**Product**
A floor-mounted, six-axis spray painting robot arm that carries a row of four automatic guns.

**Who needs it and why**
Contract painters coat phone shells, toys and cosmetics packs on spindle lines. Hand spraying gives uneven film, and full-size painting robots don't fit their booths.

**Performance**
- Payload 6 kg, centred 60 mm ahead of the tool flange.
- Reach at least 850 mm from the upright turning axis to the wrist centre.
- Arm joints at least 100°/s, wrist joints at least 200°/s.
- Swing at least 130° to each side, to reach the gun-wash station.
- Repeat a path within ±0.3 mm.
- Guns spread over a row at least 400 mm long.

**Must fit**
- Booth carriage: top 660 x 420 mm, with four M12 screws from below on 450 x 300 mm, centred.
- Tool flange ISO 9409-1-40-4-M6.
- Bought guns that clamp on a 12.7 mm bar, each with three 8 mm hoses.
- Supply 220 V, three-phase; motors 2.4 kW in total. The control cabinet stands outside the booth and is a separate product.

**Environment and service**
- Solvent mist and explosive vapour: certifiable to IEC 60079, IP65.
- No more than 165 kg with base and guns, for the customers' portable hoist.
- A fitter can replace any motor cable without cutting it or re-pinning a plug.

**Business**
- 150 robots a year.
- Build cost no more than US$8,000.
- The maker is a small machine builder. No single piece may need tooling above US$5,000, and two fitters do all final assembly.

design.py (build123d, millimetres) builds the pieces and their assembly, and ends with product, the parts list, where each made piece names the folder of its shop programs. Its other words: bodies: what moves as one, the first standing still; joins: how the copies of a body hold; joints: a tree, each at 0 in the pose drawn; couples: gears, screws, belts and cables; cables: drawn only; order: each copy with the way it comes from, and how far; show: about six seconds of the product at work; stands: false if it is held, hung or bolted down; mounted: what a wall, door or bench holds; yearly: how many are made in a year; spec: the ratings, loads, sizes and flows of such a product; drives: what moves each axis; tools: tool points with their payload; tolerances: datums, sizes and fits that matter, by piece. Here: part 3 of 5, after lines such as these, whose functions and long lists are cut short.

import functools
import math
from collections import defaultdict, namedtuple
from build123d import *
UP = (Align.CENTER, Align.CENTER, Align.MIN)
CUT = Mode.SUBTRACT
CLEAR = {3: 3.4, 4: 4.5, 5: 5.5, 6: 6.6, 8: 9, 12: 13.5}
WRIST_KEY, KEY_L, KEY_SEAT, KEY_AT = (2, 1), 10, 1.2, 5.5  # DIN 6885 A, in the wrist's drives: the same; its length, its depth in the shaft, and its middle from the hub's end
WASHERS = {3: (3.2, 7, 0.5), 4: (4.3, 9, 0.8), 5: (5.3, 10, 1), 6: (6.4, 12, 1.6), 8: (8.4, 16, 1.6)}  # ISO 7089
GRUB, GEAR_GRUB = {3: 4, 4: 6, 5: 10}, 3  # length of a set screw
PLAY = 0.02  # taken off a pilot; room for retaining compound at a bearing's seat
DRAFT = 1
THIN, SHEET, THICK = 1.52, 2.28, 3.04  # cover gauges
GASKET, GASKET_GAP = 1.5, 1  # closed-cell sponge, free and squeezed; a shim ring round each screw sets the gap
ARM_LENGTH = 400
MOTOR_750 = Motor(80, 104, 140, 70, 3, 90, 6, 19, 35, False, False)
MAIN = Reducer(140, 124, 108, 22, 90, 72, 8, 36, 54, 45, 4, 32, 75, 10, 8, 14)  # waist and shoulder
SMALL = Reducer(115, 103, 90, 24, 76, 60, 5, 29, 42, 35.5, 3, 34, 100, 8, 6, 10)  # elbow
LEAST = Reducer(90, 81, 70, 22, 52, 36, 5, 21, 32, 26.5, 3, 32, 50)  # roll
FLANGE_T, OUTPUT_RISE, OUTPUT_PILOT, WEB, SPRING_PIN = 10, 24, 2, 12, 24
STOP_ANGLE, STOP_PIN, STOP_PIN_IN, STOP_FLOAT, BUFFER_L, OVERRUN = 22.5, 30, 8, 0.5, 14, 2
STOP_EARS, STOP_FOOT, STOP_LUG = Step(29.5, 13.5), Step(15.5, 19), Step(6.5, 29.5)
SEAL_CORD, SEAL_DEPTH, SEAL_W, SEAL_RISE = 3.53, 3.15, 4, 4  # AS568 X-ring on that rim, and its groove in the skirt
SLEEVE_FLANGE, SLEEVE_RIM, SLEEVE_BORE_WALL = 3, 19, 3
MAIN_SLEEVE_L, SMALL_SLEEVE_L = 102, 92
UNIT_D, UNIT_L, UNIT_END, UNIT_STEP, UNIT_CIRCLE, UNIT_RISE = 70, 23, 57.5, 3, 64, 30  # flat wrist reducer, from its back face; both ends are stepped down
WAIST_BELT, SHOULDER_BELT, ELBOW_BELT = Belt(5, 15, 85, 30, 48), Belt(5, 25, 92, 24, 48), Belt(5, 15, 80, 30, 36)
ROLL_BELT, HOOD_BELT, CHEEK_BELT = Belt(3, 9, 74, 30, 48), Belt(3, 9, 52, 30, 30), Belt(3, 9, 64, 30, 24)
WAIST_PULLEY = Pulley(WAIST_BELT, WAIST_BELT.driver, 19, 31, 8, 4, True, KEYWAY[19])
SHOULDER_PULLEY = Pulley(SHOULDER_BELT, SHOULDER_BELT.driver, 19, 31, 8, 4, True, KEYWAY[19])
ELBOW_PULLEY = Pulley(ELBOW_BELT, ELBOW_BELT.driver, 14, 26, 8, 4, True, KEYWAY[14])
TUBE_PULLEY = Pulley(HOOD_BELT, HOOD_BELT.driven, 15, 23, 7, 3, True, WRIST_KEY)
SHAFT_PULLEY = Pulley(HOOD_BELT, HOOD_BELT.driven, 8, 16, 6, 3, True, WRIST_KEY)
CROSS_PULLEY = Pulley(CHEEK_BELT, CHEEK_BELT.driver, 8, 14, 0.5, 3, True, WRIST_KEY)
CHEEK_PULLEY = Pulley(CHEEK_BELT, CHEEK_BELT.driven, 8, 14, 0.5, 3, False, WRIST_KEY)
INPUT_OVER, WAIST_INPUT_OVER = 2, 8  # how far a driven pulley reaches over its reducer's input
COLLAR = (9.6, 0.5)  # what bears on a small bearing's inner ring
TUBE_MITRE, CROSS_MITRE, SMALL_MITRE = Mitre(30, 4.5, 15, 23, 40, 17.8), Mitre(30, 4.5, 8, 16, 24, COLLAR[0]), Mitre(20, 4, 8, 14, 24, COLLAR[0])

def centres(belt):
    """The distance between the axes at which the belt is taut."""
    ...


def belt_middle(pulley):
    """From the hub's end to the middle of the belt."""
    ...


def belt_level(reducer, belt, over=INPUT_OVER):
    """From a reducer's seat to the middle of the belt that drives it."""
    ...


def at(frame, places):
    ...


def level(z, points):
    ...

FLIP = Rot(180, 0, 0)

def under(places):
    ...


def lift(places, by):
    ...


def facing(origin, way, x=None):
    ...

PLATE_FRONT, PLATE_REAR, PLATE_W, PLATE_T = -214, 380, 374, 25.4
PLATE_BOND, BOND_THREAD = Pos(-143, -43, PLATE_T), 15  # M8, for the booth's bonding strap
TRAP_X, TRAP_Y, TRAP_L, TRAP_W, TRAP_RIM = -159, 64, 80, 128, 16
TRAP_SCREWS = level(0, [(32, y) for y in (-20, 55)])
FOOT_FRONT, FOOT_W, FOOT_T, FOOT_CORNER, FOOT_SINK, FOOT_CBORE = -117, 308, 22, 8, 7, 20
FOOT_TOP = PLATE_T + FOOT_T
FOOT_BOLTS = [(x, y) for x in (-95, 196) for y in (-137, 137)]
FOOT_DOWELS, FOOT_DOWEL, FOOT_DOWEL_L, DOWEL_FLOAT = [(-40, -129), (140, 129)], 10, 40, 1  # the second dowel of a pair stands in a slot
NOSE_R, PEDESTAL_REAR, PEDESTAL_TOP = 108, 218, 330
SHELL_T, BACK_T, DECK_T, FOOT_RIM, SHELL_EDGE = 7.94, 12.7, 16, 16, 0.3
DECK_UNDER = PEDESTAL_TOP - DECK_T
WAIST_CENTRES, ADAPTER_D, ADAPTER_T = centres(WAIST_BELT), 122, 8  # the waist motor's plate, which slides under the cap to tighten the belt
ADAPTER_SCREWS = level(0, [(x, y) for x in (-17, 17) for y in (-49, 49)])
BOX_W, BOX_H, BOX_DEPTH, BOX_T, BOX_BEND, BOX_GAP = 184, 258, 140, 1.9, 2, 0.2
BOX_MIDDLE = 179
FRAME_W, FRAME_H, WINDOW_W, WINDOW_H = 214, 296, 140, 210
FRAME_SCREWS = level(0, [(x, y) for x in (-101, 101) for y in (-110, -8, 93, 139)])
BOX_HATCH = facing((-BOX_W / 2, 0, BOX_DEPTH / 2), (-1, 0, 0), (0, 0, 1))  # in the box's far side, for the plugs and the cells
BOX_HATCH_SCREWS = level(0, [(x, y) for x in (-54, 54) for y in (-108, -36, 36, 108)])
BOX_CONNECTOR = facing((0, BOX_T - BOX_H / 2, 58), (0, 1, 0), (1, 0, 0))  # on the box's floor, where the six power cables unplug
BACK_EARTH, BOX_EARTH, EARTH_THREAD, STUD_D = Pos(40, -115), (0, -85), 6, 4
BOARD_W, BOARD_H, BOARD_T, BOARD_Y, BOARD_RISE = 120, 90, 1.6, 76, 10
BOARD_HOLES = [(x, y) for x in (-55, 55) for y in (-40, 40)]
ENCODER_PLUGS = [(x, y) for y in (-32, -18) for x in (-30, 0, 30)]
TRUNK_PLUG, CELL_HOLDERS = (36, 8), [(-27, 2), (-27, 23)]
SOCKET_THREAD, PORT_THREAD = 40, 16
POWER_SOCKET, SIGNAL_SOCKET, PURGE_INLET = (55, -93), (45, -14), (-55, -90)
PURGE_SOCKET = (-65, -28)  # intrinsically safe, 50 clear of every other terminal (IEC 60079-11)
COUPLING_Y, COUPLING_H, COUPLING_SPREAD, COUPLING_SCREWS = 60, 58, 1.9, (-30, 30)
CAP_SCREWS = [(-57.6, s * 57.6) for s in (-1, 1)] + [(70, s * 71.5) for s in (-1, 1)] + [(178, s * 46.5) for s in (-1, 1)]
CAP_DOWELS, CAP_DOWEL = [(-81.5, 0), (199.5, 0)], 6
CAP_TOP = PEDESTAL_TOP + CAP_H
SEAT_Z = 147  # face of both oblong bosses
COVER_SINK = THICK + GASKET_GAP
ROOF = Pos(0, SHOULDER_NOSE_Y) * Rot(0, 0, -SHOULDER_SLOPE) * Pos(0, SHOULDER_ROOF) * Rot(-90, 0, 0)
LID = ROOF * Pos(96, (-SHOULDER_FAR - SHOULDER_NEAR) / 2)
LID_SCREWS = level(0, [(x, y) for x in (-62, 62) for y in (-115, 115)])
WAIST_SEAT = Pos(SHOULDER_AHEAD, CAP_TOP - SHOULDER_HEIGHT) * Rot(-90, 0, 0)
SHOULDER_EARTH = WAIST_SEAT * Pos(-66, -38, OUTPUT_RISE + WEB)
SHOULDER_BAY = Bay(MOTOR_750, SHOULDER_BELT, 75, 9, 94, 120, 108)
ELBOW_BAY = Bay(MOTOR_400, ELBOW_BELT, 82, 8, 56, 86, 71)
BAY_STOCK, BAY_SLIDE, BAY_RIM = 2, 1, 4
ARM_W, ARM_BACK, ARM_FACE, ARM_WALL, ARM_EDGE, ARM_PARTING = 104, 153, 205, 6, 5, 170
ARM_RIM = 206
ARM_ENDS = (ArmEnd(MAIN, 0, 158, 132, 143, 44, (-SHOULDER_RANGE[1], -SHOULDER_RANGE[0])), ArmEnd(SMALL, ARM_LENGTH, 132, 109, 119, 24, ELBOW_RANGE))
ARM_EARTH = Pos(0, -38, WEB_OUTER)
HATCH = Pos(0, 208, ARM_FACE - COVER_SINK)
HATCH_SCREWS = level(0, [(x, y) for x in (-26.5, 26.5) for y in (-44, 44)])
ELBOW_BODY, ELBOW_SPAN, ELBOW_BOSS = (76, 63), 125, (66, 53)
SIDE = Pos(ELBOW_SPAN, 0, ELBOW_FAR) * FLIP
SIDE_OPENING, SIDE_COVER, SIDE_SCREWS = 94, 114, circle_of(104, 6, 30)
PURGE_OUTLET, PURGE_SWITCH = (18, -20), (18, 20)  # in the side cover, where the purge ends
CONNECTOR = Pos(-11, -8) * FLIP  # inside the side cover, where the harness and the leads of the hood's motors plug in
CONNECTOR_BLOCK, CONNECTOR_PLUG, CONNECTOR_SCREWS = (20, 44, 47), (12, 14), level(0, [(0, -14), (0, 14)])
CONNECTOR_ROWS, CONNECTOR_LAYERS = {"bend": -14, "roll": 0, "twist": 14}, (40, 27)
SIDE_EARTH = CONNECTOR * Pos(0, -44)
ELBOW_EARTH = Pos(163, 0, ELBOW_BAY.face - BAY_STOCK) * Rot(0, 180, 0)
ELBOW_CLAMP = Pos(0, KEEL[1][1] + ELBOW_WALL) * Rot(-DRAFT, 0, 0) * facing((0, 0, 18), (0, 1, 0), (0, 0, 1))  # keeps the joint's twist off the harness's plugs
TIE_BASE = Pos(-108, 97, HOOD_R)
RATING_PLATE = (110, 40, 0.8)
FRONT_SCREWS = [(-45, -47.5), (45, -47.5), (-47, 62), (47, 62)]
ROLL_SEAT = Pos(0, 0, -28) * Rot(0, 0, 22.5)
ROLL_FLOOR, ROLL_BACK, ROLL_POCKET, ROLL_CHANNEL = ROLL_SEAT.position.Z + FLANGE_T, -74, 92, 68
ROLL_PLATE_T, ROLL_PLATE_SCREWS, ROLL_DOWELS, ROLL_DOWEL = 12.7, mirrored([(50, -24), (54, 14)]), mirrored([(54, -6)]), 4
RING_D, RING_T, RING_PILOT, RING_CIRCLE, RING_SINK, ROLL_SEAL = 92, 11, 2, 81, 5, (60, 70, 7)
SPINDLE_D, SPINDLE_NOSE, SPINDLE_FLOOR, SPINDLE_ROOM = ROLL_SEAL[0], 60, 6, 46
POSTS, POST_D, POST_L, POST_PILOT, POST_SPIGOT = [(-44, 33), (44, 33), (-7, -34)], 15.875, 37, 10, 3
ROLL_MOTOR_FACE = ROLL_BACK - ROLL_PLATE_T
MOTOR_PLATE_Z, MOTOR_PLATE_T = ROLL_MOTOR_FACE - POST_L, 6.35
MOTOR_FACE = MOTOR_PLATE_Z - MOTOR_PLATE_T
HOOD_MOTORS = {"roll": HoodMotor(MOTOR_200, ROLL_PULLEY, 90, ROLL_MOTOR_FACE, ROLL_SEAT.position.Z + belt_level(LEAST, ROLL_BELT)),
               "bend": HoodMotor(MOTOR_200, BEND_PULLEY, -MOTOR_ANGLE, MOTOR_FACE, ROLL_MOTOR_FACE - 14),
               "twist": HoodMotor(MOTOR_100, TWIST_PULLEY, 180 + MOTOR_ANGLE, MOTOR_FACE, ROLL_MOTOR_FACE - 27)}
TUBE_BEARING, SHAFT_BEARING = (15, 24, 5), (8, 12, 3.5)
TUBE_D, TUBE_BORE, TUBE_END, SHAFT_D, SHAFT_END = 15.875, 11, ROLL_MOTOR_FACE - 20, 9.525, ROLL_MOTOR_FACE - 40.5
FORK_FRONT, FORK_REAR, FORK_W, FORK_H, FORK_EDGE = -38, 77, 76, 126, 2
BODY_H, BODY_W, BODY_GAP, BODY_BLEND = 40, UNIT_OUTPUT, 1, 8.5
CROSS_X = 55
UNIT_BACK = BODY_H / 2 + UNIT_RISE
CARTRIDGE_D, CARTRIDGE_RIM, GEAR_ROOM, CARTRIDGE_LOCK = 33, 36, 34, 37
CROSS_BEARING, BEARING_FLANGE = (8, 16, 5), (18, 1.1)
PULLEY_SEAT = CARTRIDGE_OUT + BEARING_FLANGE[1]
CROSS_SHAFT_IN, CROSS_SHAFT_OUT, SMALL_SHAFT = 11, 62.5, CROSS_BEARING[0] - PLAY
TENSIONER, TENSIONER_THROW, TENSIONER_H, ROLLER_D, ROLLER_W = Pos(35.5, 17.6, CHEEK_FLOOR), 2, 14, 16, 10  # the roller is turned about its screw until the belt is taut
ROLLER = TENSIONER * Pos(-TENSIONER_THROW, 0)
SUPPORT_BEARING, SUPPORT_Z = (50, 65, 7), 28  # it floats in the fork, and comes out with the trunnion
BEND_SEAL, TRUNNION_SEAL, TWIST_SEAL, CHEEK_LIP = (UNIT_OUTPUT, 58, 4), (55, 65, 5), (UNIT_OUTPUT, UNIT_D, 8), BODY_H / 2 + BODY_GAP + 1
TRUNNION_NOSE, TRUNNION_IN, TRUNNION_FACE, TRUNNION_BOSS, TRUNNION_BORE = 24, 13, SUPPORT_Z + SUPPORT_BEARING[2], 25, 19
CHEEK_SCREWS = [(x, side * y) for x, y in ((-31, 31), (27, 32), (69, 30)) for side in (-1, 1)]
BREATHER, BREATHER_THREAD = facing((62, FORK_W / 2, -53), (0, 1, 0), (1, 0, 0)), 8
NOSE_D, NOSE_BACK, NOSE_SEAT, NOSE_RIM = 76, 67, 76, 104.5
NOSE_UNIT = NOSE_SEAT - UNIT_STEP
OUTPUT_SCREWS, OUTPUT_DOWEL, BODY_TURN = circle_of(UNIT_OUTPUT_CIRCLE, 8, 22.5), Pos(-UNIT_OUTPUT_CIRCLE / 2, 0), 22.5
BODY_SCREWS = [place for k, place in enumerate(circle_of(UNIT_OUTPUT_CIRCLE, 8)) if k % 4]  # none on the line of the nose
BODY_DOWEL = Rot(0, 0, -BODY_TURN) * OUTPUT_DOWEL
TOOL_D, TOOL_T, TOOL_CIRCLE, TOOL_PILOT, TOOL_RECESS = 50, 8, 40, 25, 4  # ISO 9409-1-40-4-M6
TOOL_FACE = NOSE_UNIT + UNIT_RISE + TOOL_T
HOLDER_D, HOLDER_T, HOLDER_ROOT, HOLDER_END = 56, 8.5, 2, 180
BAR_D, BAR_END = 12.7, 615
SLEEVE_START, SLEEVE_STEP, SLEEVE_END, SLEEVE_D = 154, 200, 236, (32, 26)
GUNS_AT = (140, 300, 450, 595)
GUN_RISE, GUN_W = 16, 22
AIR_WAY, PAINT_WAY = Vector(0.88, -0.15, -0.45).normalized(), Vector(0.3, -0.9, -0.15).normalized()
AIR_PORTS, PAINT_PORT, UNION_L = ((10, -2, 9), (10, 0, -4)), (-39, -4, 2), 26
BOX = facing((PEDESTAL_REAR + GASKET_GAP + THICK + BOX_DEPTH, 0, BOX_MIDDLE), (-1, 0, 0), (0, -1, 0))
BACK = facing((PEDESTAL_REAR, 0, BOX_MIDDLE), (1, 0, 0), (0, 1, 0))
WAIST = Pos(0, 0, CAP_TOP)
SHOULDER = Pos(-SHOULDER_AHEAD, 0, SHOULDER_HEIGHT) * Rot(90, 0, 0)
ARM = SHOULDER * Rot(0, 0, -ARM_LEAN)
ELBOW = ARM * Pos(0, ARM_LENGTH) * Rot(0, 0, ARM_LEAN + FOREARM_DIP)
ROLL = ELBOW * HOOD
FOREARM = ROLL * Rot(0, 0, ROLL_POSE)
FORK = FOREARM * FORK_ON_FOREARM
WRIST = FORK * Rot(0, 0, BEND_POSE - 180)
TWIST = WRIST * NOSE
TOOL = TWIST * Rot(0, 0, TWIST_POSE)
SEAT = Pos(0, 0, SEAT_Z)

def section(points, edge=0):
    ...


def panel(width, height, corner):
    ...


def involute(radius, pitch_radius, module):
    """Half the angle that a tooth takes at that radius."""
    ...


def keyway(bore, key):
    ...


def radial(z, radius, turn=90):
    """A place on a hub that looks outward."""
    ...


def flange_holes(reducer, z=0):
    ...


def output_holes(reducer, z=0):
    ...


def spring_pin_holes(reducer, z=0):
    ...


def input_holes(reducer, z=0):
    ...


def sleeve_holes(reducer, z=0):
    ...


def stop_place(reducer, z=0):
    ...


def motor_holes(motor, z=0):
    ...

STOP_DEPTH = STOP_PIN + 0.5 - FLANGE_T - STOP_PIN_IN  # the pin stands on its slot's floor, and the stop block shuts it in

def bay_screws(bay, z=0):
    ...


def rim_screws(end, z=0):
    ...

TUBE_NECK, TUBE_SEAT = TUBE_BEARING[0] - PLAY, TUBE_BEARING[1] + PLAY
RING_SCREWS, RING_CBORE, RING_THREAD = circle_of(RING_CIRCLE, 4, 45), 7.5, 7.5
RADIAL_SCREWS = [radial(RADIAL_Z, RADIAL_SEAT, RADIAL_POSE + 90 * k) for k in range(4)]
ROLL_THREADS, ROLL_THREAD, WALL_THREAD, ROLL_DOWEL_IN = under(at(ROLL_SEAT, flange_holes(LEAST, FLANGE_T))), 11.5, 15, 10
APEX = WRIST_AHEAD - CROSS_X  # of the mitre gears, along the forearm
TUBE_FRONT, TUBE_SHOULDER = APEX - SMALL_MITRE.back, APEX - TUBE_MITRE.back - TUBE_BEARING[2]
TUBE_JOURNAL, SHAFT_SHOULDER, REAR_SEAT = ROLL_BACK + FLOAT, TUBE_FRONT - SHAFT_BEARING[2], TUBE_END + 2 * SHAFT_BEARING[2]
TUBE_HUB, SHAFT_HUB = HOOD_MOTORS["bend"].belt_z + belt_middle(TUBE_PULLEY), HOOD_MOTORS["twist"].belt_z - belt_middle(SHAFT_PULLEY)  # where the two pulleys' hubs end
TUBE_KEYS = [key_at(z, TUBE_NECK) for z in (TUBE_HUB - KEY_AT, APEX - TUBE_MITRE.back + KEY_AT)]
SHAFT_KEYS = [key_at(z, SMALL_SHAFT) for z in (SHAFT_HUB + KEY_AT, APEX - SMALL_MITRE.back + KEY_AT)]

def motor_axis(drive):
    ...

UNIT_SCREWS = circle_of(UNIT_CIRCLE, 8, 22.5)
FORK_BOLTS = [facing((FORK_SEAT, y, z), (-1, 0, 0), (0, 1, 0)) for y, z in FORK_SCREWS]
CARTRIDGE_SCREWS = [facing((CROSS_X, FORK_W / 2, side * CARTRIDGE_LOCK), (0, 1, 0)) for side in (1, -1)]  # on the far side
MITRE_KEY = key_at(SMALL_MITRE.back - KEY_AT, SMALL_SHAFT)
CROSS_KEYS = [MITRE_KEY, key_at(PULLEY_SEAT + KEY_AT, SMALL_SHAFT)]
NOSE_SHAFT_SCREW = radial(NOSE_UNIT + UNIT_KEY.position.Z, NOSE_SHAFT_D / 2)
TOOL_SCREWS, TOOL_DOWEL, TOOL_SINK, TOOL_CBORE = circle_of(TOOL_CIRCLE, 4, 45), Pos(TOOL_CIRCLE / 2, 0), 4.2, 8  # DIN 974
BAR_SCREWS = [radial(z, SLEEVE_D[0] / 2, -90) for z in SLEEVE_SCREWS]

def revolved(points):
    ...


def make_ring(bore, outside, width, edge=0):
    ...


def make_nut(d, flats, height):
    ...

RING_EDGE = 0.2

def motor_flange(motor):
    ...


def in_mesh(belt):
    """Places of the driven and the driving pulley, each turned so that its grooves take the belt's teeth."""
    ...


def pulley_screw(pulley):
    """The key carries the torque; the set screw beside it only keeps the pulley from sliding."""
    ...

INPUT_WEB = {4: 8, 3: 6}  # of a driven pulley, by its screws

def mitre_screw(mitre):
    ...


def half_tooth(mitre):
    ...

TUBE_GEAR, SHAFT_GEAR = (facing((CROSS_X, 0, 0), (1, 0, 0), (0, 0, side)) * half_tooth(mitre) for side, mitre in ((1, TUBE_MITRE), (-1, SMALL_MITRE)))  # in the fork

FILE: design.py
def make_mitre(mitre, driver_hole=None):
    """Straight mitre gear of module 1: the apex at the origin, a tooth on +x."""
    r, half = mitre.teeth / 2, math.sqrt(0.5)
    cone = r / half
    small = (cone - mitre.face) / cone
    heel = lambda height, scale=1: (2 * scale * (r + height * half), scale * (r - height * half))
    flank = [Vector(cone + h, 0).rotate(Axis.Z, math.degrees(math.pi / 2 / cone - involute(cone + h, cone, 1))) for h in (-1.25, -0.6, 0, 0.6, 1.2)]
    gap = [Vector(r + (p.X - cone) * half, side * p.Y, r - (p.X - cone) * half) for side in (1, -1) for p in flank[::side]]
    with BuildPart() as cutter:
        loft([Face(Wire.make_polygon([p * scale for p in gap])) for scale in (small - 0.05, 1.05)], ruled=True)
    with BuildPart() as gear:
        revolve(section([(mitre.bore, heel(-2.2, small)[1]), heel(-2.2, small), heel(1, small), heel(1), heel(-2.2), (mitre.hub, heel(-2.2)[1]), (mitre.hub, mitre.back - COLLAR[1]),
                         (mitre.collar, mitre.back - COLLAR[1]), (mitre.collar, mitre.back), (mitre.bore + 2 * RING_EDGE, mitre.back), (mitre.bore, mitre.back - RING_EDGE)]), Axis.Z)
        with PolarLocations(0, mitre.teeth, 180 / mitre.teeth):
            add(cutter.part, mode=CUT)
        extrude(keyway(mitre.bore, WRIST_KEY), amount=mitre.back, mode=CUT)
        with Locations(mitre_screw(mitre)):
            Hole(1.5, mitre.hub / 2)
        if driver_hole:
            with Locations(driver_hole):
                Hole(CLEAR[3] / 2, (mitre.hub - SMALL_MITRE.hub) / 2 + 0.3)
    return gear.part


# ================================================================ bought fittings
SOCKET_INSIDE, PORT_INSIDE, PLUG_H = 22, 12, 10
PORT_NUT, SOCKET_NUT = (PORT_THREAD, 24, 8), (SOCKET_THREAD, 46, 5)


def make_trunk_socket():
    return revolved([(0, -SOCKET_INSIDE), (SOCKET_THREAD, -SOCKET_INSIDE), (SOCKET_THREAD, 0), (48, 0), (48, 4), (38, 4), (38, 24), (34, 24), (34, 10), (0, 10)])


def port_fitting(body, length, bore):
    """A hexagon on a short thread that passes through a wall."""
    with BuildPart() as fitting:
        add(make_nut(bore, 22, 7))
        revolve(section([(bore, -PORT_INSIDE), (PORT_THREAD, -PORT_INSIDE), (PORT_THREAD, 7), (body, 7), (body, length), (bore, length)]), Axis.Z)
    return fitting.part


def make_purge_inlet():
    return port_fitting(16, 22, 8)


PURGE_PLUG = (14.5, 45)


def make_purge_socket():  # M16 through the wall, with the plug of the purge cable on its inner end
    d, length = PURGE_PLUG
    return revolved([(0, -length), (d - 6, -length), (d, 10 - length), (d, -PORT_INSIDE), (PORT_THREAD, -PORT_INSIDE), (PORT_THREAD, 0), (22, 0), (22, 4), (12, 4), (12, 17), (9, 17), (9, 8), (0, 8)])


def make_pressure_switch():
    return port_fitting(40, 32, 3)


def make_relief_valve():
    return port_fitting(22, 24, 6)


def make_motor_connector():  # six keyed ways, each with a slim cable plug at both ends
    with BuildPart() as connector:
        Box(*CONNECTOR_BLOCK, align=UP)
        with Locations(*[facing((side * CONNECTOR_BLOCK[0] / 2, y, z), (side, 0, 0)) for side in (-1, 1) for y in CONNECTOR_ROWS.values() for z in CONNECTOR_LAYERS]):
            Cylinder(CONNECTOR_PLUG[0] / 2, CONNECTOR_PLUG[1], align=UP)
        with Locations(*CONNECTOR_SCREWS):
            Hole(2, 9)
    return connector.part


def make_plug(length, width):  # a board socket with its keyed plug
    with BuildPart() as plug:
        Box(length, width, PLUG_H - 3, align=UP)
        Box(length - 2, width - 1.6, PLUG_H, align=UP)
    return plug.part


HOSE_D = 8
# Depth and height in the bundle of each gun's atomising air, trigger air and paint: behind the hood's tie, and from there on
HOSE_LANES = (((7, -12), (7, 12), (7, 4)), ((0, 8), (0, 0), (0, -16)), ((0, -8), (-7, -12), (-7, -4)), ((-7, 12), (-7, 4), (0, 16)))
FRONT_LANES = (((-4, 2), (-4, -6), (3, -2)), ((7, 0), (0, 4), (0, -12)), ((0, -4), (-7, 0), (-7, -8)), ((0, 12), (-7, 8), (7, 8)))
COUPLING = facing((BOX.position.X, 0, BOX_MIDDLE + COUPLING_Y), (1, 0, 0), (0, 0, 1))
COUPLING_W, COLLET, COUPLING_BORES = 74, (12.5, 10), (6, 5)
COUPLING_PORTS = [(b * COUPLING_SPREAD, a * COUPLING_SPREAD) for lanes in HOSE_LANES for a, b in lanes]

def make_hose_coupling():  # twelve separate elbows in one block: the booth's hoses come in at its far side, the robot's leave to the rear
    height = COUPLING_H - COLLET[1]
    with BuildPart() as block:
        extrude(panel(COUPLING_W + 2, COUPLING_W, 1), amount=height)
        for x, y in COUPLING_PORTS:
            corner = height / 2 - y
            for mouth, bore, depth in ((Pos(x, y, height), COUPLING_BORES[0], height - corner + 3), (facing((x, -COUPLING_W / 2, corner), (0, -1, 0)), COUPLING_BORES[1], COUPLING_W / 2 + y)):
                with Locations(mouth):
                    Cylinder(COLLET[0] / 2, COLLET[1], align=UP)
                    Cylinder(HOSE_D / 2, COLLET[1], align=UP, mode=CUT)
                    Hole(bore / 2, depth)
        with Locations(*under(level(0, [(0, y) for y in COUPLING_SCREWS]))):
            Hole(2.5, 10)
    return block.part


TIE_W, TIE_T, SADDLE = 3.6, 1.2, (-9, 0, 3)
TRUNK_TIE, HOOD_TIE, BRANCH_TIE = (45, 28), (38, 28), (23, 22)


def make_tie(height, depth):
    """Drawn round a bundle that runs along z."""
    with BuildPart() as tie:
        with BuildSketch():
            SlotOverall(height + 2 * TIE_T, depth + 2 * TIE_T, rotation=90)
            with Locations((0, height / 2 + 2)):
                Rectangle(5, 4)
            SlotOverall(height, depth, rotation=90, mode=CUT)
        extrude(amount=TIE_W / 2, both=True)
    return tie.part


def make_tie_base():
    with BuildPart() as base:
        extrude(Pos(-3, -6) * panel(24, 34, 2), amount=SADDLE[2])
        with Locations(SADDLE):
            Box(TIE_W + 4, 8, TIE_T + 1.5, align=UP)
            Box(TIE_W + 0.4, 8, TIE_T + 0.5, align=UP, mode=CUT)
        Hole(CLEAR[4] / 2)
    return base.part


def make_rating_plate():
    with BuildPart() as plate:
        extrude(panel(*RATING_PLATE[:2], 2), amount=RATING_PLATE[2])
    return plate.part


def make_breather():
    with BuildPart() as elbow:
        add(make_nut(2, 9, 3))
        revolve(section([(2, -5), (5, -5), (5, 3), (8, 3), (8, 15), (0, 15), (0, 10), (2, 10)]), Axis.Z)
        with Locations(facing((0, 0, 10), (0.35, 1, 0))):
            Cylinder(3, 16, align=UP)
            with Locations((0, 0, 16)):
                Cylinder(4.5, 18, align=UP)
    return elbow.part


GUN_SIDE = [(-36, 4), (-14, 4), (-14, -20), (12, -20), (12, 35), (4, 39), (-36, 25)]
GUN_CLAMP = facing((0, -BAR_D / 2 - 20, 0), (0, -1, 0))
GUN_PORTS = [facing(port, AIR_WAY) for port in AIR_PORTS] + [facing(PAINT_PORT, PAINT_WAY)]


def make_spray_gun():
    """Origin on the bar; the gun sprays along -x."""
    with BuildPart() as gun:
        with BuildSketch():
            Polygon(*GUN_SIDE, align=None)
        extrude(amount=GUN_W / 2, both=True)
        chamfer(gun.edges().filter_by(Plane.XY), 1.5)
        with Locations(facing((0, GUN_RISE, 0), (1, 0, 0))):  # air cap with its ring, needle housing and knob
            add(revolved([(0, -59), (4, -59), (6, -53), (17, -51), (18, -47), (23, -47), (23, -37), (19, -37), (19, 8), (23, 8), (23, 15), (27, 15), (27, 33), (20, 35), (20, 37), (24, 37), (24, 45), (22, 46), (0, 46)]))
        with Locations(facing((-52, GUN_RISE - 8, 0), (-1, 0, 0)), facing((-52, GUN_RISE + 8, 0), (-1, 0, 0))):  # fan horns
            Box(5, 5, 12)
        with Locations(facing((0, 33, 0), (1, 0.2, 0))):  # fan width knob
            add(revolved([(0, 0), (9, 0), (9, 13), (12, 13), (12, 20), (0, 20)]))
        with Locations(Pos(*PAINT_PORT) * Pos(0, 2)):
            Box(14, 20, 14)
        with Locations(*GUN_PORTS):
            add(revolved([(0, 0), (10, 0), (10, 8), (13.5, 8), (13.5, 15), (12, 15), (12, UNION_L), (HOSE_D, UNION_L), (HOSE_D, UNION_L - 8), (0, UNION_L - 8)]))
        Hole(BAR_D / 2 + 0.02)
        with Locations(GUN_CLAMP):
            Hole(3, 20 + BAR_D / 2)
    return gun.part


CLAMP_OPENING, CLAMP_RISE, CLAMP_L = (27, 24), 21, 10
CLAMP_LATCH = [(0, 3), (3, 3), (3, 1), (1.5, 1), (1.5, -6), (1.9, -6), (1.9, 0.6), (3.4, 0.6), (3.4, 3.4), (0, 3.4)]  # the gap between hook and barb


def make_harness_clamp():  # the harness runs along x; the bow unlatches and swings open
    with BuildPart() as clamp:
        with BuildSketch(Plane.YZ):
            Rectangle(CLAMP_OPENING[0], CLAMP_RISE, align=(Align.CENTER, Align.MIN))
            with Locations((0, CLAMP_RISE)):
                RectangleRounded(CLAMP_OPENING[0] + 3, CLAMP_OPENING[1] + 3, 6.5)
                RectangleRounded(*CLAMP_OPENING, 5, mode=CUT)
            with Locations((CLAMP_OPENING[0] / 2, CLAMP_RISE)):
                Rectangle(5, 12, align=(Align.MIN, Align.CENTER))
                Polygon(*CLAMP_LATCH, align=None, mode=CUT)
        extrude(amount=CLAMP_L / 2, both=True)
    return clamp.part


EARTH_TAG, LOCK_WASHER = (4.3, 9, 0.8), (4.3, 8, 0.5)
TAG_CRANK, TAG_END, TAG_RISE, TAG_BARREL = 6, 13, 5.5, 4


def make_earth_terminal():
    with BuildPart() as terminal:
        add(make_ring(*EARTH_TAG))
        with BuildSketch(Plane.YZ):
            t = EARTH_TAG[2]
            Polygon((3, 0), (TAG_CRANK + t, 0), (TAG_CRANK + t, TAG_RISE), (TAG_CRANK, TAG_RISE), (TAG_CRANK, t), (3, t), align=None)
        extrude(amount=1.5, both=True)
        with Locations(facing((0, TAG_CRANK + t / 2, TAG_RISE), (0, 1, 0))):
            Cylinder(TAG_BARREL / 2, TAG_END - TAG_CRANK - t / 2, align=UP)
    return terminal.part


# ================================================================ where each copy sits, in the order of assembly
PLACES, BODIES, JOINS = defaultdict(list), defaultdict(list), []
BODIES["base"] = []


def way_of(frame, sign=1):
    return Plane(frame).z_dir * sign


def copy_of(body, piece, place):
    PLACES[piece].append(place)
    BODIES[body].append(f"{piece}-{len(PLACES[piece])}")
    return BODIES[body][-1]


def last(piece):
    return f"{piece}-{len(PLACES[piece])}"


def put(body, piece, places, travel=50, way=None, join=None):
    """Steps that bring copies in, down their own z unless a way is given; join names the piece that takes them, and how."""
    steps = {}
    for place in places if isinstance(places, list) else [places]:
        name = copy_of(body, piece, place)
        steps.setdefault(tuple(round(c, 6) for c in way or way_of(place)), []).append(name)
        if join:
            JOINS.append([name, last(join[0]), join[1]])
    return [{"put": names, "from": key, "travel": travel} for key, names in steps.items()]


def unit(parts, way, travel=50):
    """The parts of one bought unit, each (body, piece, place)."""
    return [{"put": [copy_of(*part) for part in parts], "from": way, "travel": travel}]


def group(name, steps, way=None, travel=50, path=None):
    return [{"group": name, "steps": steps}, {"put": ["@" + name], **({"path": path} if path else {"from": way, "travel": travel})}]


def bearing(name, place, inner, outer, way, travel=50):
    """inner and outer: each ring's body, and the piece in which retaining compound beds it, if that is there by now."""
    steps = unit([(inner[0], name + " inner ring", place), (outer[0], name + " outer ring", place)], way, travel)
    JOINS.extend([last(name + ring), last(seat[1]), "glue"] for ring, seat in ((" inner ring", inner), (" outer ring", outer)) if seat[1:])
    return steps


def seated(ring, piece, back=0, how="glue"):
    JOINS.append([f"{ring}-{len(PLACES[ring]) - back}", last(piece), how])
    return []


def belt_on(body, piece, place):
    return [{"put": [copy_of(body, piece, place)], "in_place": "threaded"}]


def x_ring_in(body, size, seat):
    """It is greased, folded, and springs out into its groove."""
    return belt_on(body, size + " joint seal", seat * Pos(0, 0, SEAL_RISE + SEAL_W / 2))


def hub(body, piece, place, screw, shaft, way, travel=50, size=3):
    """A pulley or gear that slides over its key, and the set screw that keeps it on a shaft of that diameter."""
    name, length = ("Gear", GEAR_GRUB) if piece.endswith("gear") else (f"M{size}", GRUB[size])
    return put(body, piece, place, travel, way) + put(body, name + " set screw", place * radial(screw.position.Z, shaft / 2 + length), 12)


def keyed(body, seat):
    return put(body, "Parallel key", seat, 20)


def washed(body, name, places, size, travel=50):
    """Screws on their washers."""
    return put(body, name + " washer", places, travel) + put(body, name + " screw", lift(places, WASHERS[size][2]), travel + 10)


def phase_of(place, meshed):
    """How far the second place is turned about the first one's axis."""
    way = Plane(place.inverse() * meshed).x_dir
    return math.degrees(math.atan2(way.Y, way.X))


def closed(body, frame, seal, lid, thickness, screws, screw, steps=None, stuck=False):
    """A gasket with its shim rings, the cover and the screws. A gasket that is stuck to its cover is squeezed from the other side only."""
    seat, size = frame * Pos(0, 0, GASKET_GAP), 4 if screw.endswith("M4") else 3
    return (put(body, seal, frame * Pos(0, 0, (GASKET_GAP - GASKET) / (1 if stuck else 2)), 30) + put(body, f"Shim ring {size}", at(frame, screws), 10) + (steps(seat) if steps else put(body, lid, seat, 30))
            + put(body, screw, at(seat, lift(screws, thickness)), 20) + (seated(seal, lid) if stuck else []))


EARTHS = {"pedestal": BACK * BACK_EARTH, "box": BOX * Pos(*BOX_EARTH, BOX_T), "shoulder": SHOULDER * SHOULDER_EARTH, "lower arm": ARM * ARM_EARTH, "elbow": ELBOW * ELBOW_EARTH,
          "side cover": ELBOW * SIDE * Pos(0, 0, GASKET_GAP) * SIDE_EARTH}


def earthed(body, place, travel=50, fastener="Earth screw"):
    """A ring terminal on bare metal, under a toothed washer."""
    return [step for piece, z in (("Earth terminal", 0), ("Earth lock washer", EARTH_TAG[2]), (fastener, EARTH_TAG[2] + LOCK_WASHER[2])) for step in put(body, piece, place * Pos(0, 0, z), travel)]


def reducer_steps(joint, size, r, seat, output, belt_frame, belt, fixed, moving):
    """A reducer with the pulley on its input."""
    driven, turn = joint + " input", belt_frame * in_mesh(belt)[0]
    end = turn * Pos(0, 0, -r.input_end)
    return (unit([(fixed, size + " reducer housing", seat), (moving, size + " reducer output", output), (driven, size + " reducer input", turn)], way_of(seat), 80)
            + put(driven, joint.capitalize() + " input pulley", end, way=way_of(seat, -1)) + put(driven, size + " input screw", under(at(end, input_holes(r, -INPUT_WEB[r.input_screw])))))


def reducer_screws(size, r, seat, body):
    """The flange's screws, and the stop under the first two of them."""
    buffers = [seat * Rot(0, 0, STOP_ANGLE + side * STOP_LUG.half) * Pos((r.body + r.buffer) / 2 + 0.6, side * BUFFER_L / 2, STOP_FOOT.top) for side in (-1, 1)]
    return (put(body, size + " stop pin", seat * stop_place(r, -STOP_DEPTH)) + put(body, size + " stop block", seat * Rot(0, 0, STOP_ANGLE))
            + put(body, size + " flange screw", at(seat, flange_holes(r, FLANGE_T)[2:])) + put(body, size + " stop screw", at(seat, flange_holes(r, STOP_EARS.top)[:2]))
            + put(body, size + " stop buffer", buffers, 20, join=(size + " stop block", "glue")))


def output_screws(size, r, seat, body, link, travel=50):
    """The screws clamp the link, and two spring pins carry its torque."""
    top = OUTPUT_RISE + WEB
    return (put(body, size + " output pin", at(seat, spring_pin_holes(r, top - SPRING_PIN)), travel, join=(link, "press")) + washed(body, size + " output", at(seat, output_holes(r, top)), r.screw, travel)
            + put(body, size + " cable sleeve", seat * Pos(0, 0, top), travel + MAIN_SLEEVE_L) + put(body, "Sleeve screw", at(seat, sleeve_holes(r, top + SLEEVE_FLANGE)), travel))


def motor_steps(joint, fixed, case, belt_frame, pulley):
    """A motor with the pulley on its shaft; the belt's frame lies in the middle of the belt."""
    body, title, turn = joint + " motor", joint.capitalize() + " motor", belt_frame * in_mesh(pulley.belt)[1]
    return (unit([(fixed, title + " case", case), (body, title + " shaft", turn * Pos(0, 0, (turn.inverse() * case).position.Z))], way_of(case))
            + hub(body, title + " pulley", turn * Pos(0, 0, -belt_middle(pulley)), pulley_screw(pulley), pulley.bore, way_of(case), size=pulley.screw))


def belt_drive(joint, size, r, bay, frame, output, pulley, **way_in):
    """Reducer, motor, pulleys and belt of the shoulder or the elbow; the motor is screwed tight when the belt is taut."""
    seat, title, middle = frame * SEAT, joint.capitalize(), frame * Pos(centres(bay.belt), 0)
    belt, case = seat * Pos(0, 0, belt_level(r, bay.belt)), middle * Pos(0, 0, bay.face)
    screws, reach = (under(motor_holes(bay.motor, -motor_flange(bay.motor))), 200) if bay.motor.plain else (motor_holes(bay.motor, bay.wall), 80)
    return (group(joint + " reducer", reducer_steps(joint, size, r, seat, output, seat, bay.belt, joint, "lower arm"), way_of(seat), 80) + reducer_screws(size, r, seat, joint)
            + group(joint + " motor", motor_steps(joint, joint, case, belt, pulley), **way_in)
            + belt_on(joint, title + " belt", belt) + washed(joint, title + " motor", at(case, screws), bay.motor.screw, reach)
            + closed(joint, middle * Pos(0, 0, SEAT_Z - COVER_SINK), title + " motor gasket", title + " motor cover", THICK, bay_screws(bay), "Round cover screw"))


ARM_SEATS = [ARM * Pos(0, end.y, SEAT_Z) for end in ARM_ENDS]
ABOVE, BELOW, BEHIND, NEAR = Vector(0, 0, 1), Vector(0, 0, -1), Vector(1, 0, 0), way_of(SHOULDER)
AHEAD = way_of(ROLL)


def cap_steps():
    """The waist's whole drive is built on the cap and its belt set, before the cap is lowered onto the pedestal."""
    motor, belt = Pos(WAIST_CENTRES, 0, PEDESTAL_TOP - ADAPTER_T), WAIST * Pos(0, 0, belt_level(MAIN, WAIST_BELT, WAIST_INPUT_OVER))
    return (put("base", "Waist cap", Pos(0, 0, PEDESTAL_TOP)) + reducer_steps("waist", "Main", MAIN, WAIST, WAIST, WAIST, WAIST_BELT, "base", "shoulder") + reducer_screws("Main", MAIN, WAIST, "base")
            + group("waist motor", motor_steps("waist", "base", motor * Rot(0, 0, 180), belt, WAIST_PULLEY) + put("base", "Waist motor plate", motor)
                    + put("base", "Waist motor screw", at(motor, motor_holes(MOTOR_750, ADAPTER_T))) + belt_on("base", "Waist belt", belt), BELOW)
            + washed("base", "Waist plate", under(at(motor, ADAPTER_SCREWS)), 6, 150))


def base_steps():
    trap = Pos(TRAP_X, TRAP_Y, PLATE_T)
    return (put("base", "Mounting plate", Location()) + put("base", "Plate cover", trap) + put("base", "Cover screw M4", at(trap, lift(TRAP_SCREWS, THICK)))
            + put("base", "Foot dowel", level(FOOT_TOP + 1 - FOOT_DOWEL_L, FOOT_DOWELS), join=("Mounting plate", "press")) + washed("base", "Bonding", [PLATE_BOND], 8)
            + group("pedestal", put("base", "Pedestal foot", Pos(0, 0, PLATE_T)) + put("base", "Pedestal shell", Pos(0, 0, FOOT_TOP), join=("Pedestal foot", "weld"))
                    + put("base", "Pedestal back", BACK, join=("Pedestal shell", "weld")) + put("base", "Pedestal deck", Pos(0, 0, PEDESTAL_TOP), join=("Pedestal shell", "weld"))
                    + put("base", "Cap dowel", level(PEDESTAL_TOP - 12, CAP_DOWELS), join=("Pedestal deck", "press"))
                    + group("cap", cap_steps(), ABOVE, 170) + put("base", "Cap screw", under(level(DECK_UNDER, CAP_SCREWS)), 320), ABOVE)
            + put("base", "Foot bolt", level(FOOT_TOP - FOOT_SINK, FOOT_BOLTS)))


def shoulder_steps():
    return (group("shoulder", put("shoulder", "Shoulder housing", SHOULDER) + x_ring_in("shoulder", "Main", WAIST), ABOVE)
            + output_screws("Main", MAIN, SHOULDER * WAIST_SEAT, "shoulder", "Shoulder housing", 200) + earthed("shoulder", EARTHS["shoulder"], 200)
            + belt_drive("shoulder", "Main", MAIN, SHOULDER_BAY, SHOULDER, ARM_SEATS[0], SHOULDER_PULLEY, path=[NEAR * -44.5, BEHIND * -25, way_of(SHOULDER * ROOF) * 180]))


def arm_steps():
    steps = put("lower arm", "Lower arm", ARM)
    for size, seat in zip(("Main", "Elbow"), ARM_SEATS):
        steps += x_ring_in("lower arm", size, seat)
    return (group("lower arm", steps, NEAR) + output_screws("Main", MAIN, ARM_SEATS[0], "lower arm", "Lower arm") + earthed("lower arm", EARTHS["lower arm"])
            + group("elbow", put("elbow", "Elbow housing", ELBOW) + put("elbow", "Rating plate", ELBOW * RATING_SEAT, join=("Elbow housing", "glue")) + earthed("elbow", EARTHS["elbow"], 200)
                    + put("elbow", "Harness clamp", ELBOW * ELBOW_CLAMP, 150, Plane(ELBOW * ELBOW_CLAMP).x_dir, ("Elbow housing", "glue"))
                    + belt_drive("elbow", "Elbow", SMALL, ELBOW_BAY, ELBOW, ARM_SEATS[1], ELBOW_PULLEY, way=-NEAR, travel=220), -NEAR)
            + output_screws("Elbow", SMALL, ARM_SEATS[1], "lower arm", "Lower arm"))


TUBE, SHAFT = (FORK * gear * FLIP * Pos(0, 0, -APEX) for gear in (TUBE_GEAR, SHAFT_GEAR))  # turned so that their keys meet the gears' keyways
HOOD_BELTS = {joint: ROLL * Pos(0, 0, drive.belt_z) * Rot(0, 0, drive.turn) for joint, drive in HOOD_MOTORS.items()}
HOOD_CASES = {joint: ROLL * Pos(0, 0, drive.face) * motor_axis(drive) for joint, drive in HOOD_MOTORS.items()}
TUBE_PULLEY_AT, SHAFT_PULLEY_AT = TUBE * Pos(0, 0, TUBE_HUB) * FLIP, SHAFT * Pos(0, 0, SHAFT_HUB)
TUBE_PHASE, SHAFT_PHASE = (phase_of(place, HOOD_BELTS[joint] * in_mesh(HOOD_BELT)[0]) for place, joint in ((TUBE_PULLEY_AT, "bend"), (SHAFT_PULLEY_AT, "twist")))
CHEEK_PHASE, CROSS_PHASE = phase_of(WRIST * FLIP, FORK * FLIP * in_mesh(CHEEK_BELT)[0]), phase_of(Location(), in_mesh(CHEEK_BELT)[1])


def shaft_steps():
    """The two nested shafts that drive the wrist. A pair of bearings in the tube's rear end carries the pull of the inner shaft's belt."""
    steps = put("middle tube", "Middle tube", TUBE)
    for z in (TUBE_END + SHAFT_BEARING[2], TUBE_END):
        steps += bearing("Shaft bearing", TUBE * Pos(0, 0, z), ("inner shaft",), ("middle tube", "Middle tube"), -AHEAD)
    inner = (put("inner shaft", "Inner shaft", SHAFT) + bearing("Shaft bearing", SHAFT * Pos(0, 0, SHAFT_SHOULDER), ("inner shaft", "Inner shaft"), ("middle tube",), AHEAD)
             + keyed("inner shaft", SHAFT * SHAFT_KEYS[1]))
    return (steps + group("inner shaft", inner, AHEAD, 380) + seated("Shaft bearing outer ring", "Middle tube")
            + bearing("Tube bearing", FOREARM * Pos(0, 0, TUBE_SHOULDER), ("middle tube", "Middle tube"), ("forearm", "Bearing carrier"), AHEAD)
            + keyed("middle tube", TUBE * TUBE_KEYS[1]) + hub("middle tube", "Tube mitre gear", FORK * TUBE_GEAR, mitre_screw(TUBE_MITRE), TUBE_NECK, AHEAD)
            + hub("inner shaft", "Small mitre gear", FORK * SHAFT_GEAR, mitre_screw(SMALL_MITRE), SMALL_SHAFT, AHEAD))


def hood_motor(joint):
    """Its pulley goes through the plate into the belt; it is drawn outward until that is taut, and screwed tight from behind."""
    drive, case = HOOD_MOTORS[joint], HOOD_CASES[joint]
    return (group(joint + " motor", motor_steps(joint, "elbow", case, HOOD_BELTS[joint], drive.pulley), -AHEAD)
            + washed("elbow", joint.capitalize() + " motor", under(at(case, motor_holes(drive.motor, -motor_flange(drive.motor)))), drive.motor.screw, 110))


def roll_steps():
    seat, output, plate = ROLL * ROLL_SEAT, FOREARM * Pos(ROLL_SEAT.position), ROLL * Pos(0, 0, ROLL_BACK)
    belt_frame = ROLL * Pos(ROLL_SEAT.position) * Rot(0, 0, HOOD_MOTORS["roll"].turn)
    steps = (put("elbow", "Roll housing", ROLL) + group("roll reducer", reducer_steps("roll", "Roll", LEAST, seat, output, belt_frame, ROLL_BELT, "elbow", "forearm"), -AHEAD, 80)
             + put("elbow", "Roll flange screw", under(at(seat, flange_holes(LEAST))), 70)
             + put("forearm", "Roll spindle", FOREARM) + put("forearm", "Roll output screw", at(FOREARM, output_holes(LEAST, SPINDLE_FLOOR)), 80)
             + put("elbow", "Seal ring", ROLL, 70) + put("elbow", "Seal ring screw", at(ROLL, lift(RING_SCREWS, RING_T - RING_SINK)))
             + put("elbow", "Roll lip seal", ROLL * Pos(0, 0, RING_T) * FLIP, 70, AHEAD, join=("Seal ring", "press"))
             + put("forearm", "Forearm tube", FOREARM, 70) + put("forearm", "Forearm screw", at(FOREARM, RADIAL_SCREWS)) + put("forearm", "Bearing carrier", FOREARM)
             + belt_on("elbow", "Roll belt", HOOD_BELTS["roll"])
             + put("elbow", "Roll dowel", under(at(plate, level(ROLL_DOWEL_IN, ROLL_DOWELS))), join=("Roll housing", "press"))
             + group("roll motor plate", put("elbow", "Roll motor plate", plate) + bearing("Tube bearing", plate * Pos(0, 0, -TUBE_BEARING[2]), ("middle tube",), ("elbow", "Roll motor plate"), AHEAD), -AHEAD)
             + put("elbow", "Motor plate screw", under(at(ROLL, level(ROLL_MOTOR_FACE, ROLL_PLATE_SCREWS))))
             + group("drive shafts", shaft_steps(), AHEAD, 400)  # a slip fit in the rear bearing: with the pulleys off, the plate comes away and frees the roll belt
             + keyed("middle tube", TUBE * TUBE_KEYS[0]) + hub("middle tube", "Tube pulley", TUBE_PULLEY_AT, pulley_screw(TUBE_PULLEY), TUBE_NECK, -AHEAD)
             + keyed("inner shaft", SHAFT * SHAFT_KEYS[0]) + hub("inner shaft", "Shaft pulley", SHAFT_PULLEY_AT, pulley_screw(SHAFT_PULLEY), SMALL_SHAFT, -AHEAD) + hood_motor("roll"))
    return (steps + belt_on("elbow", "Hood belt", HOOD_BELTS["bend"]) + belt_on("elbow", "Hood belt", HOOD_BELTS["twist"])
            + put("elbow", "Motor post", at(ROLL, level(MOTOR_PLATE_Z, POSTS)), 110, -AHEAD) + put("elbow", "Motor plate", ROLL * Pos(0, 0, MOTOR_PLATE_Z), 90, -AHEAD)
            + put("elbow", "Post screw", under(at(ROLL, level(MOTOR_FACE, POSTS))), 90) + hood_motor("bend") + hood_motor("twist"))


def cross_shaft(body, frame, holder, holder_body, gear_name, mitre, pulley, pulley_name):
    """A short shaft on two flanged bearings, with its mitre gear and pulley; the frame's z points out of the cheek."""
    out = way_of(frame)
    return (put(holder_body, holder, frame)
            + bearing("Cross bearing", frame * Pos(0, 0, SMALL_MITRE.back), (body,), (holder_body, holder), -out)
            + bearing("Cross bearing", frame * Pos(0, 0, PULLEY_SEAT) * FLIP, (body,), (holder_body, holder), out)
            + group(body + " gear", put(body, "Cross shaft", frame) + keyed(body, frame * CROSS_KEYS[0]) + hub(body, gear_name, frame, mitre_screw(mitre), SMALL_SHAFT, -out), -out, 70)
            + seated("Cross bearing inner ring", "Cross shaft") + seated("Cross bearing inner ring", "Cross shaft", 1)
            + keyed(body, frame * CROSS_KEYS[1]) + hub(body, pulley_name, frame * Pos(0, 0, PULLEY_SEAT), pulley_screw(pulley), SMALL_SHAFT, out))


def wrist_unit(frame, output, turn, fixed, moving, driven):
    return unit([(fixed, "Wrist reducer housing", frame), (moving, "Wrist reducer output", output), (driven, "Wrist reducer input", turn)], way_of(frame))


def flange_steps(flange):
    """Both dowels are pressed in on the bench, so that no force goes through the reducer's bearing."""
    return (put("flange", "Tool flange", flange) + put("flange", "Wrist dowel", flange * OUTPUT_DOWEL * Pos(0, 0, 5) * FLIP, join=("Tool flange", "press"))
            + put("flange", "Tool dowel", flange * TOOL_DOWEL * Pos(0, 0, 0.3), join=("Tool flange", "press")))


def wrist_body_steps():
    seat, turn, flange, inward = Pos(0, 0, NOSE_UNIT), TWIST * half_tooth(SMALL_MITRE), TOOL * Pos(0, 0, TOOL_FACE - TOOL_T), way_of(TWIST, -1)
    twist = (wrist_unit(TWIST * seat, TOOL * seat, turn * seat, "wrist", "flange", "twist input")
             + hub("twist input", "Nose shaft", turn, NOSE_SHAFT_SCREW, CROSS_BEARING[0], inward)
             + bearing("Nose bearing", TWIST * Pos(0, 0, SMALL_MITRE.back), ("twist input", "Nose shaft"), ("wrist",), inward)
             + keyed("twist input", turn * MITRE_KEY) + hub("twist input", "Small mitre gear", turn, mitre_screw(SMALL_MITRE), SMALL_SHAFT, inward))
    return (put("wrist", "Wrist body", WRIST) + group("twist reducer", twist, way_of(TWIST), 110) + seated("Nose bearing outer ring", "Wrist body")
            + put("wrist", "Wrist reducer screw", at(TWIST * seat, lift(UNIT_SCREWS, UNIT_L - UNIT_STEP)))
            + put("wrist", "Twist lip seal", TWIST * Pos(0, 0, NOSE_RIM) * FLIP, way=way_of(TWIST), join=("Wrist body", "press"))  # before the flange, whose open recesses could cut its lip
            + group("tool flange", flange_steps(flange), way_of(TWIST))
            + put("flange", "Tool flange screw", at(flange, lift(OUTPUT_SCREWS, TOOL_T - TOOL_SINK))))


def wrist_steps():
    top, bottom, idler, back = FORK, FORK * FLIP, WRIST * FLIP, Pos(0, 0, UNIT_BACK) * FLIP
    steps = put("forearm", "Wrist fork", FORK, way=AHEAD) + put("forearm", "Fork screw", at(FORK, FORK_BOLTS), 130)
    for cheek, seal, body, gear_name, mitre in ((top, "Bend", "upper cross shaft", "Cross mitre gear", CROSS_MITRE), (bottom, "Trunnion", "lower cross shaft", "Small mitre gear", SMALL_MITRE)):
        steps += (put("forearm", seal + " lip seal", cheek * Pos(0, 0, CHEEK_LIP), join=("Wrist fork", "press"))
                  + group(body, cross_shaft(body, cheek * Pos(CROSS_X, 0), "Bearing cartridge", "forearm", gear_name, mitre, CROSS_PULLEY, "Cross pulley"), way_of(cheek), 70))
    steps += put("forearm", "M5 set screw", at(FORK, lift(CARTRIDGE_SCREWS, (CARTRIDGE_D - PLAY - FORK_W) / 2 + GRUB[5])), 30) + group("wrist body", wrist_body_steps(), way_of(TWIST), 90)
    steps += put("wrist", "Wrist dowel", WRIST * BODY_DOWEL * Pos(0, 0, BODY_H / 2 - 5), join=("Wrist body", "press"))  # through one cheek's bore, with the anvil in the other's
    turn = top * in_mesh(CHEEK_BELT)[0] * Rot(0, 0, -CHEEK_PHASE)
    steps += (group("bend reducer", wrist_unit(FORK * back, WRIST * back * Rot(0, 0, BODY_TURN), turn * back, "forearm", "wrist", "bend input")
                    + hub("bend input", "Cheek pulley", turn * Pos(0, 0, PULLEY_SEAT), pulley_screw(CHEEK_PULLEY), CROSS_BEARING[0], way_of(top)), way_of(top), 60)
              + put("forearm", "Wrist reducer screw", at(FORK, lift(UNIT_SCREWS, UNIT_BACK - UNIT_STEP)))
              + group("idler", cross_shaft("idler", idler, "Wrist trunnion", "wrist", "Small mitre gear", SMALL_MITRE, CHEEK_PULLEY, "Cheek pulley")
                      + bearing("Support bearing", idler * Pos(0, 0, SUPPORT_Z), ("wrist", "Wrist trunnion"), ("forearm",), way_of(idler)), way_of(idler), 70)
              + put("wrist", "Wrist body screw", at(idler, lift(BODY_SCREWS, TRUNNION_FACE)), 100))  # they clamp trunnion and body to the reducer, and all three come apart again
    for cheek, roller in ((top, "upper roller"), (bottom, "lower roller")):
        steps += (belt_on("forearm", "Cheek belt", cheek * Pos(0, 0, PULLEY_SEAT + belt_middle(CROSS_PULLEY)))
                  + unit([("forearm", "Tensioner eccentric", cheek * ROLLER), (roller, "Tensioner roller", cheek * ROLLER)], way_of(cheek), 30)
                  + put("forearm", "Tensioner screw", cheek * TENSIONER * Pos(0, 0, TENSIONER_H), 30)
                  + closed("forearm", cheek * Pos(0, 0, FORK_H / 2), "Cheek gasket", "Cheek cover", SHEET, level(0, CHEEK_SCREWS), "Cover screw M3", stuck=True))
    return steps


BOARD = BOX * Pos(0, BOARD_Y, BOARD_RISE)
BOARD_PLUGS = {"Encoder plug": ENCODER_PLUGS, "Trunk plug": [TRUNK_PLUG]}

def through_wall(body, piece, nut, frame, points, wall):
    """Fittings that go in from the frame's -z, and their nuts on the other side."""
    return put(body, piece, under(at(frame, level(0, points)))) + put(body, nut, at(frame, level(wall, points)), 160)


def on_box_wall(piece, places):
    """In through the box's mouth, and across onto the inside of a wall."""
    return [{"put": [copy_of("base", piece, place) for place in places], "path": [way_of(places[0]) * 12, BEHIND * -160]}]


def box_steps(seat):
    board = put("base", "Encoder board", BOARD)
    for piece, points in BOARD_PLUGS.items():
        board += put("base", piece, at(BOARD, level(BOARD_T, points)), join=("Encoder board", "solder"))
    nuts = on_box_wall("Hatch nut", under(at(BOX * BOX_HATCH, lift(BOX_HATCH_SCREWS, -BOX_T))))
    JOINS.extend([nut, "Rear box-1", "press"] for nut in nuts[0]["put"])
    return group("rear box", put("base", "Rear box", BOX) + put("base", "Box frame", seat, way=-BEHIND, join=("Rear box", "weld")) + nuts
                 + put("base", "Standoff", at(BOX, level(0, [(x, y + BOARD_Y) for x, y in BOARD_HOLES])), way=BEHIND, join=("Rear box", "press"))
                 + put("base", "Earth stud", BOX * Pos(*BOX_EARTH), way=BEHIND, join=("Rear box", "press")) + earthed("base", EARTHS["box"], 160, "Earth nut")
                 + through_wall("base", "Power socket", "Socket nut", BOX, [POWER_SOCKET], BOX_T) + through_wall("base", "Signal socket", "Socket nut", BOX, [SIGNAL_SOCKET], BOX_T)
                 + through_wall("base", "Purge inlet", "Port nut", BOX, [PURGE_INLET], BOX_T) + through_wall("base", "Purge socket", "Port nut", BOX, [PURGE_SOCKET], BOX_T)
                 + on_box_wall("Motor connector", [BOX * BOX_CONNECTOR]) + put("base", "Cover screw M4", under(at(BOX * BOX_CONNECTOR, lift(CONNECTOR_SCREWS, -BOX_T))), 15)
                 + put("base", "Hose coupling", COUPLING) + put("base", "Coupling screw", under(at(COUPLING, level(-BOX_T, [(0, y) for y in COUPLING_SCREWS]))), 160)
                 + group("board", board, -BEHIND, 160) + put("base", "Board screw", at(BOARD, level(BOARD_T, BOARD_HOLES)), 160), BEHIND)


def side_cover_steps(seat):
    """The harness and the hood motors' leads reach out of the opening, and are plugged in before the cover closes it."""
    steps = (put("elbow", "Elbow side cover", seat) + put("elbow", "Earth stud", EARTHS["side cover"] * Pos(0, 0, -THICK), way=-NEAR, join=("Elbow side cover", "press"))
             + earthed("elbow", EARTHS["side cover"], fastener="Earth nut"))
    for piece, point in (("Relief valve", PURGE_OUTLET), ("Pressure switch", PURGE_SWITCH)):
        steps += through_wall("elbow", piece, "Port nut", seat * Pos(*point, THICK) * FLIP, [(0, 0)], THICK)
    return group("side cover", steps + put("elbow", "Motor connector", seat * CONNECTOR) + put("elbow", "Cover screw M4", under(at(seat * CONNECTOR, lift(CONNECTOR_SCREWS, -THICK)))), -NEAR, 70)


def cover_steps():
    sill = Pos(PEDESTAL_REAR - BACK_T / 2, 0, BOX_MIDDLE - WINDOW_H / 2)
    steps = (put("base", "Harness clamp", sill, way=BEHIND, join=("Pedestal back", "glue")) + earthed("base", EARTHS["pedestal"])
             + put("shoulder", "Harness clamp", SHOULDER * WAIST_SEAT * Pos(-49, 0, OUTPUT_RISE + WEB + BAY_STOCK + 0.15), 200, join=("Shoulder housing", "glue"))
             + put("lower arm", "Harness clamp", ARM * Pos(0, HATCH.position.Y, ARM_BACK + ARM_WALL) * Rot(0, 0, 90), 60, join=("Lower arm", "glue")))
    steps += closed("base", BACK, "Box gasket", None, THICK, FRAME_SCREWS, "Cover screw M4", box_steps)
    steps += closed("base", BOX * BOX_HATCH, "Box hatch gasket", "Box hatch", THICK, BOX_HATCH_SCREWS, "Cover screw M4")
    steps += closed("shoulder", SHOULDER * LID, "Lid gasket", "Shoulder lid", THIN, LID_SCREWS, "Cover screw M4")
    for joint, end in zip(("Shoulder", "Elbow"), ARM_ENDS):
        steps += closed("lower arm", ARM * Pos(0, end.y, ARM_RIM), joint + " joint gasket", joint + " joint cover", THICK, rim_screws(end), "Round cover screw")
    return (steps + closed("lower arm", ARM * HATCH, "Hatch gasket", "Arm hatch", THICK, HATCH_SCREWS, "Cover screw M3")
            + closed("elbow", ELBOW * SIDE, "Elbow side gasket", None, THICK, SIDE_SCREWS, "Cover screw M3", side_cover_steps))


GUNS = [TOOL * Pos(0, 0, z) for z in GUNS_AT]


def tool_steps():
    face = TOOL * Pos(0, 0, TOOL_FACE)
    gun = lambda place, travel: put("flange", "Spray gun", place, travel) + put("flange", "Gun clamp screw", place * GUN_CLAMP)
    steps = (put("flange", "Bar holder", face) + put("flange", "Bar holder screw", at(face, lift(TOOL_SCREWS, HOLDER_T))) + gun(GUNS[0], 90)
             + put("flange", "Bar sleeve", TOOL) + put("flange", "Gun bar", TOOL * Pos(0, 0, HOLDER_END), 80)
             + put("flange", "Bar set screw", at(TOOL, lift(BAR_SCREWS, BAR_D / 2 + 10 - SLEEVE_D[0] / 2)), 20))
    for place, z in zip(GUNS[1:], GUNS_AT[1:]):
        steps += gun(place, BAR_END - z + 30)
    return steps + put("forearm", "Breather", FORK * BREATHER) + put("elbow", "Tie base", ELBOW * TIE_BASE) + put("elbow", "Tie base screw", ELBOW * TIE_BASE * Pos(0, 0, SADDLE[2]))


RATING_SLOPE = math.degrees(math.asin((ELBOW_BODY[0] - ELBOW_BODY[1]) / ELBOW_SPAN))
RATING_SEAT = Rot(0, 0, RATING_SLOPE) * Pos(0, -ELBOW_BODY[0]) * Rot(90 - DRAFT, 0, 0) * Pos(69, 77)
ORDER = (base_steps() + shoulder_steps() + arm_steps() + group("forearm", roll_steps() + wrist_steps(), AHEAD, 300)
         + put("elbow", "Front plate screw", at(ROLL, level(0, FRONT_SCREWS)), 400) + cover_steps() + tool_steps())


# ================================================================ cables and hoses
POWER_D, ENCODER_D, PURGE_D, WIRE_D, BEND_R = 6, 4.5, 4, 3, 20
LANES = {  # across and up in the harness of each motor's power cable and encoder cable
    "shoulder": ((3, 8.6), (-3, 8.6)), "elbow": ((3, -3), (8.4, -2.6)), "roll": ((-3, -3), (-8.4, -2.6)), "bend": ((3, 3), (8.4, 2.6)), "twist": ((-3, 3), (-8.4, 2.6))}
EARTH_LANES = ((-3.3, -7.9), (0, -7.6), (-11.3, 0), (-6.3, 6.3))  # to the shoulder, to the lower arm, and to the elbow: up the arm, and through its narrower sleeve
PURGE_LANES = ((11.5, 0), (6.2, -6.2))
BOX_WAYS = {"waist": (-14, 40), "shoulder": (0, 40), "bend": (14, 40), "twist": (-14, 27), "roll": (0, 27), "elbow": (14, 27)}  # row and layer of each power cable in the box's connector
EARTH_LAYER, LOOP_OUT, LOOP_TOP = 14, 46, 84  # the connector's earth bar; the innermost service loop
PLUG_END = CONNECTOR_BLOCK[0] / 2 + CONNECTOR_PLUG[1]
LEAD_TURNS = {"bend": 57, "roll": 52, "twist": 47}  # behind the connector, where each motor's leads turn up into the hood
SIDEWAYS, ARM_ACROSS = Vector(0, 1, 0), -Plane(ARM).x_dir
TRUNK_Z, UNDER_MOTOR = BOX_MIDDLE - WINDOW_H / 2 + CLAMP_RISE - 2, CAP_TOP + 57


def spot(frame, x, y, z):
    return (frame * Pos(x, y, z)).position


HARNESS = ([("base", Vector(250, 0, TRUNK_Z), SIDEWAYS), ("base", Vector(0, 0, TRUNK_Z), SIDEWAYS), ("shoulder", Vector(0, 0, UNDER_MOTOR), SIDEWAYS), ("shoulder", Vector(-62, 0, UNDER_MOTOR), SIDEWAYS),
            ("shoulder", SHOULDER.position, SIDEWAYS)]
           + [("lower arm", spot(ARM, 0, y, z), ARM_ACROSS) for y, z in ((0, 203), (60, 192), (100, 192), (140, 181), (275, 181), (310, 192), (350, 192), (ARM_LENGTH, 204))] + [("elbow", ELBOW.position, ARM_ACROSS)])


def in_lane(lane, first, end):
    """The corners of the harness from first to end, moved into one cable's lane."""
    points = [Vector(300, 0, TRUNK_Z)] + [point for _, point, _ in HARNESS] + [spot(ELBOW, 0, 0, -50)]
    corners = []
    for (body, here, across), before, after in list(zip(HARNESS, points, points[2:]))[first:end]:
        into, out = (here - before).normalized(), (after - here).normalized()
        offset = across * lane[0] + across.cross(into) * lane[1]
        corners.append((body, here + offset - into * (offset.dot(into + out) / into.dot(into + out))))
    return corners


def rounded(corners, d, finish=None):
    """A cable that runs straight from corner to corner and bends at each."""
    out = (corners[1][1] - corners[0][1]).normalized()
    through = [[*corners[0], out]]
    for (_, before), (body, here), (_, after) in zip(corners, corners[1:], corners[2:]):
        into, out = (here - before).normalized(), (after - here).normalized()
        reach = max(8, (BEND_R if d > WIRE_D else 4 * d) * math.tan(math.radians(into.get_angle(out)) / 2))
        through += [[body, here - into * reach, into], [body, here + out * reach, out]]
    return {"d": d, "finish": finish or ("orange rubber" if d == POWER_D else "black rubber"), "through": through + [[*corners[-1], out]]}


def lead(body, frame, *heights):
    """Corners on the axis of a socket."""
    return [(body, spot(frame, 0, 0, height)) for height in heights]


def elbow_foot(lane, z):
    """Where a cable leaves the harness on the elbow's axis, at that depth in the housing."""
    corner = (ELBOW.inverse() * Pos(in_lane(lane, -1, None)[0][1])).position
    return [("elbow", spot(ELBOW, corner.X, corner.Y, z))]


def in_box(*points):
    """Corners in the frame of the box's connector."""
    return [("base", spot(BOX * BOX_CONNECTOR, *point)) for point in points]


def pole(x, y, *heights):
    """Corners on the axis of one pole of the power socket."""
    return lead("base", BOX * Pos(*POWER_SOCKET, SOCKET_INSIDE) * Pos(x, y), *heights)
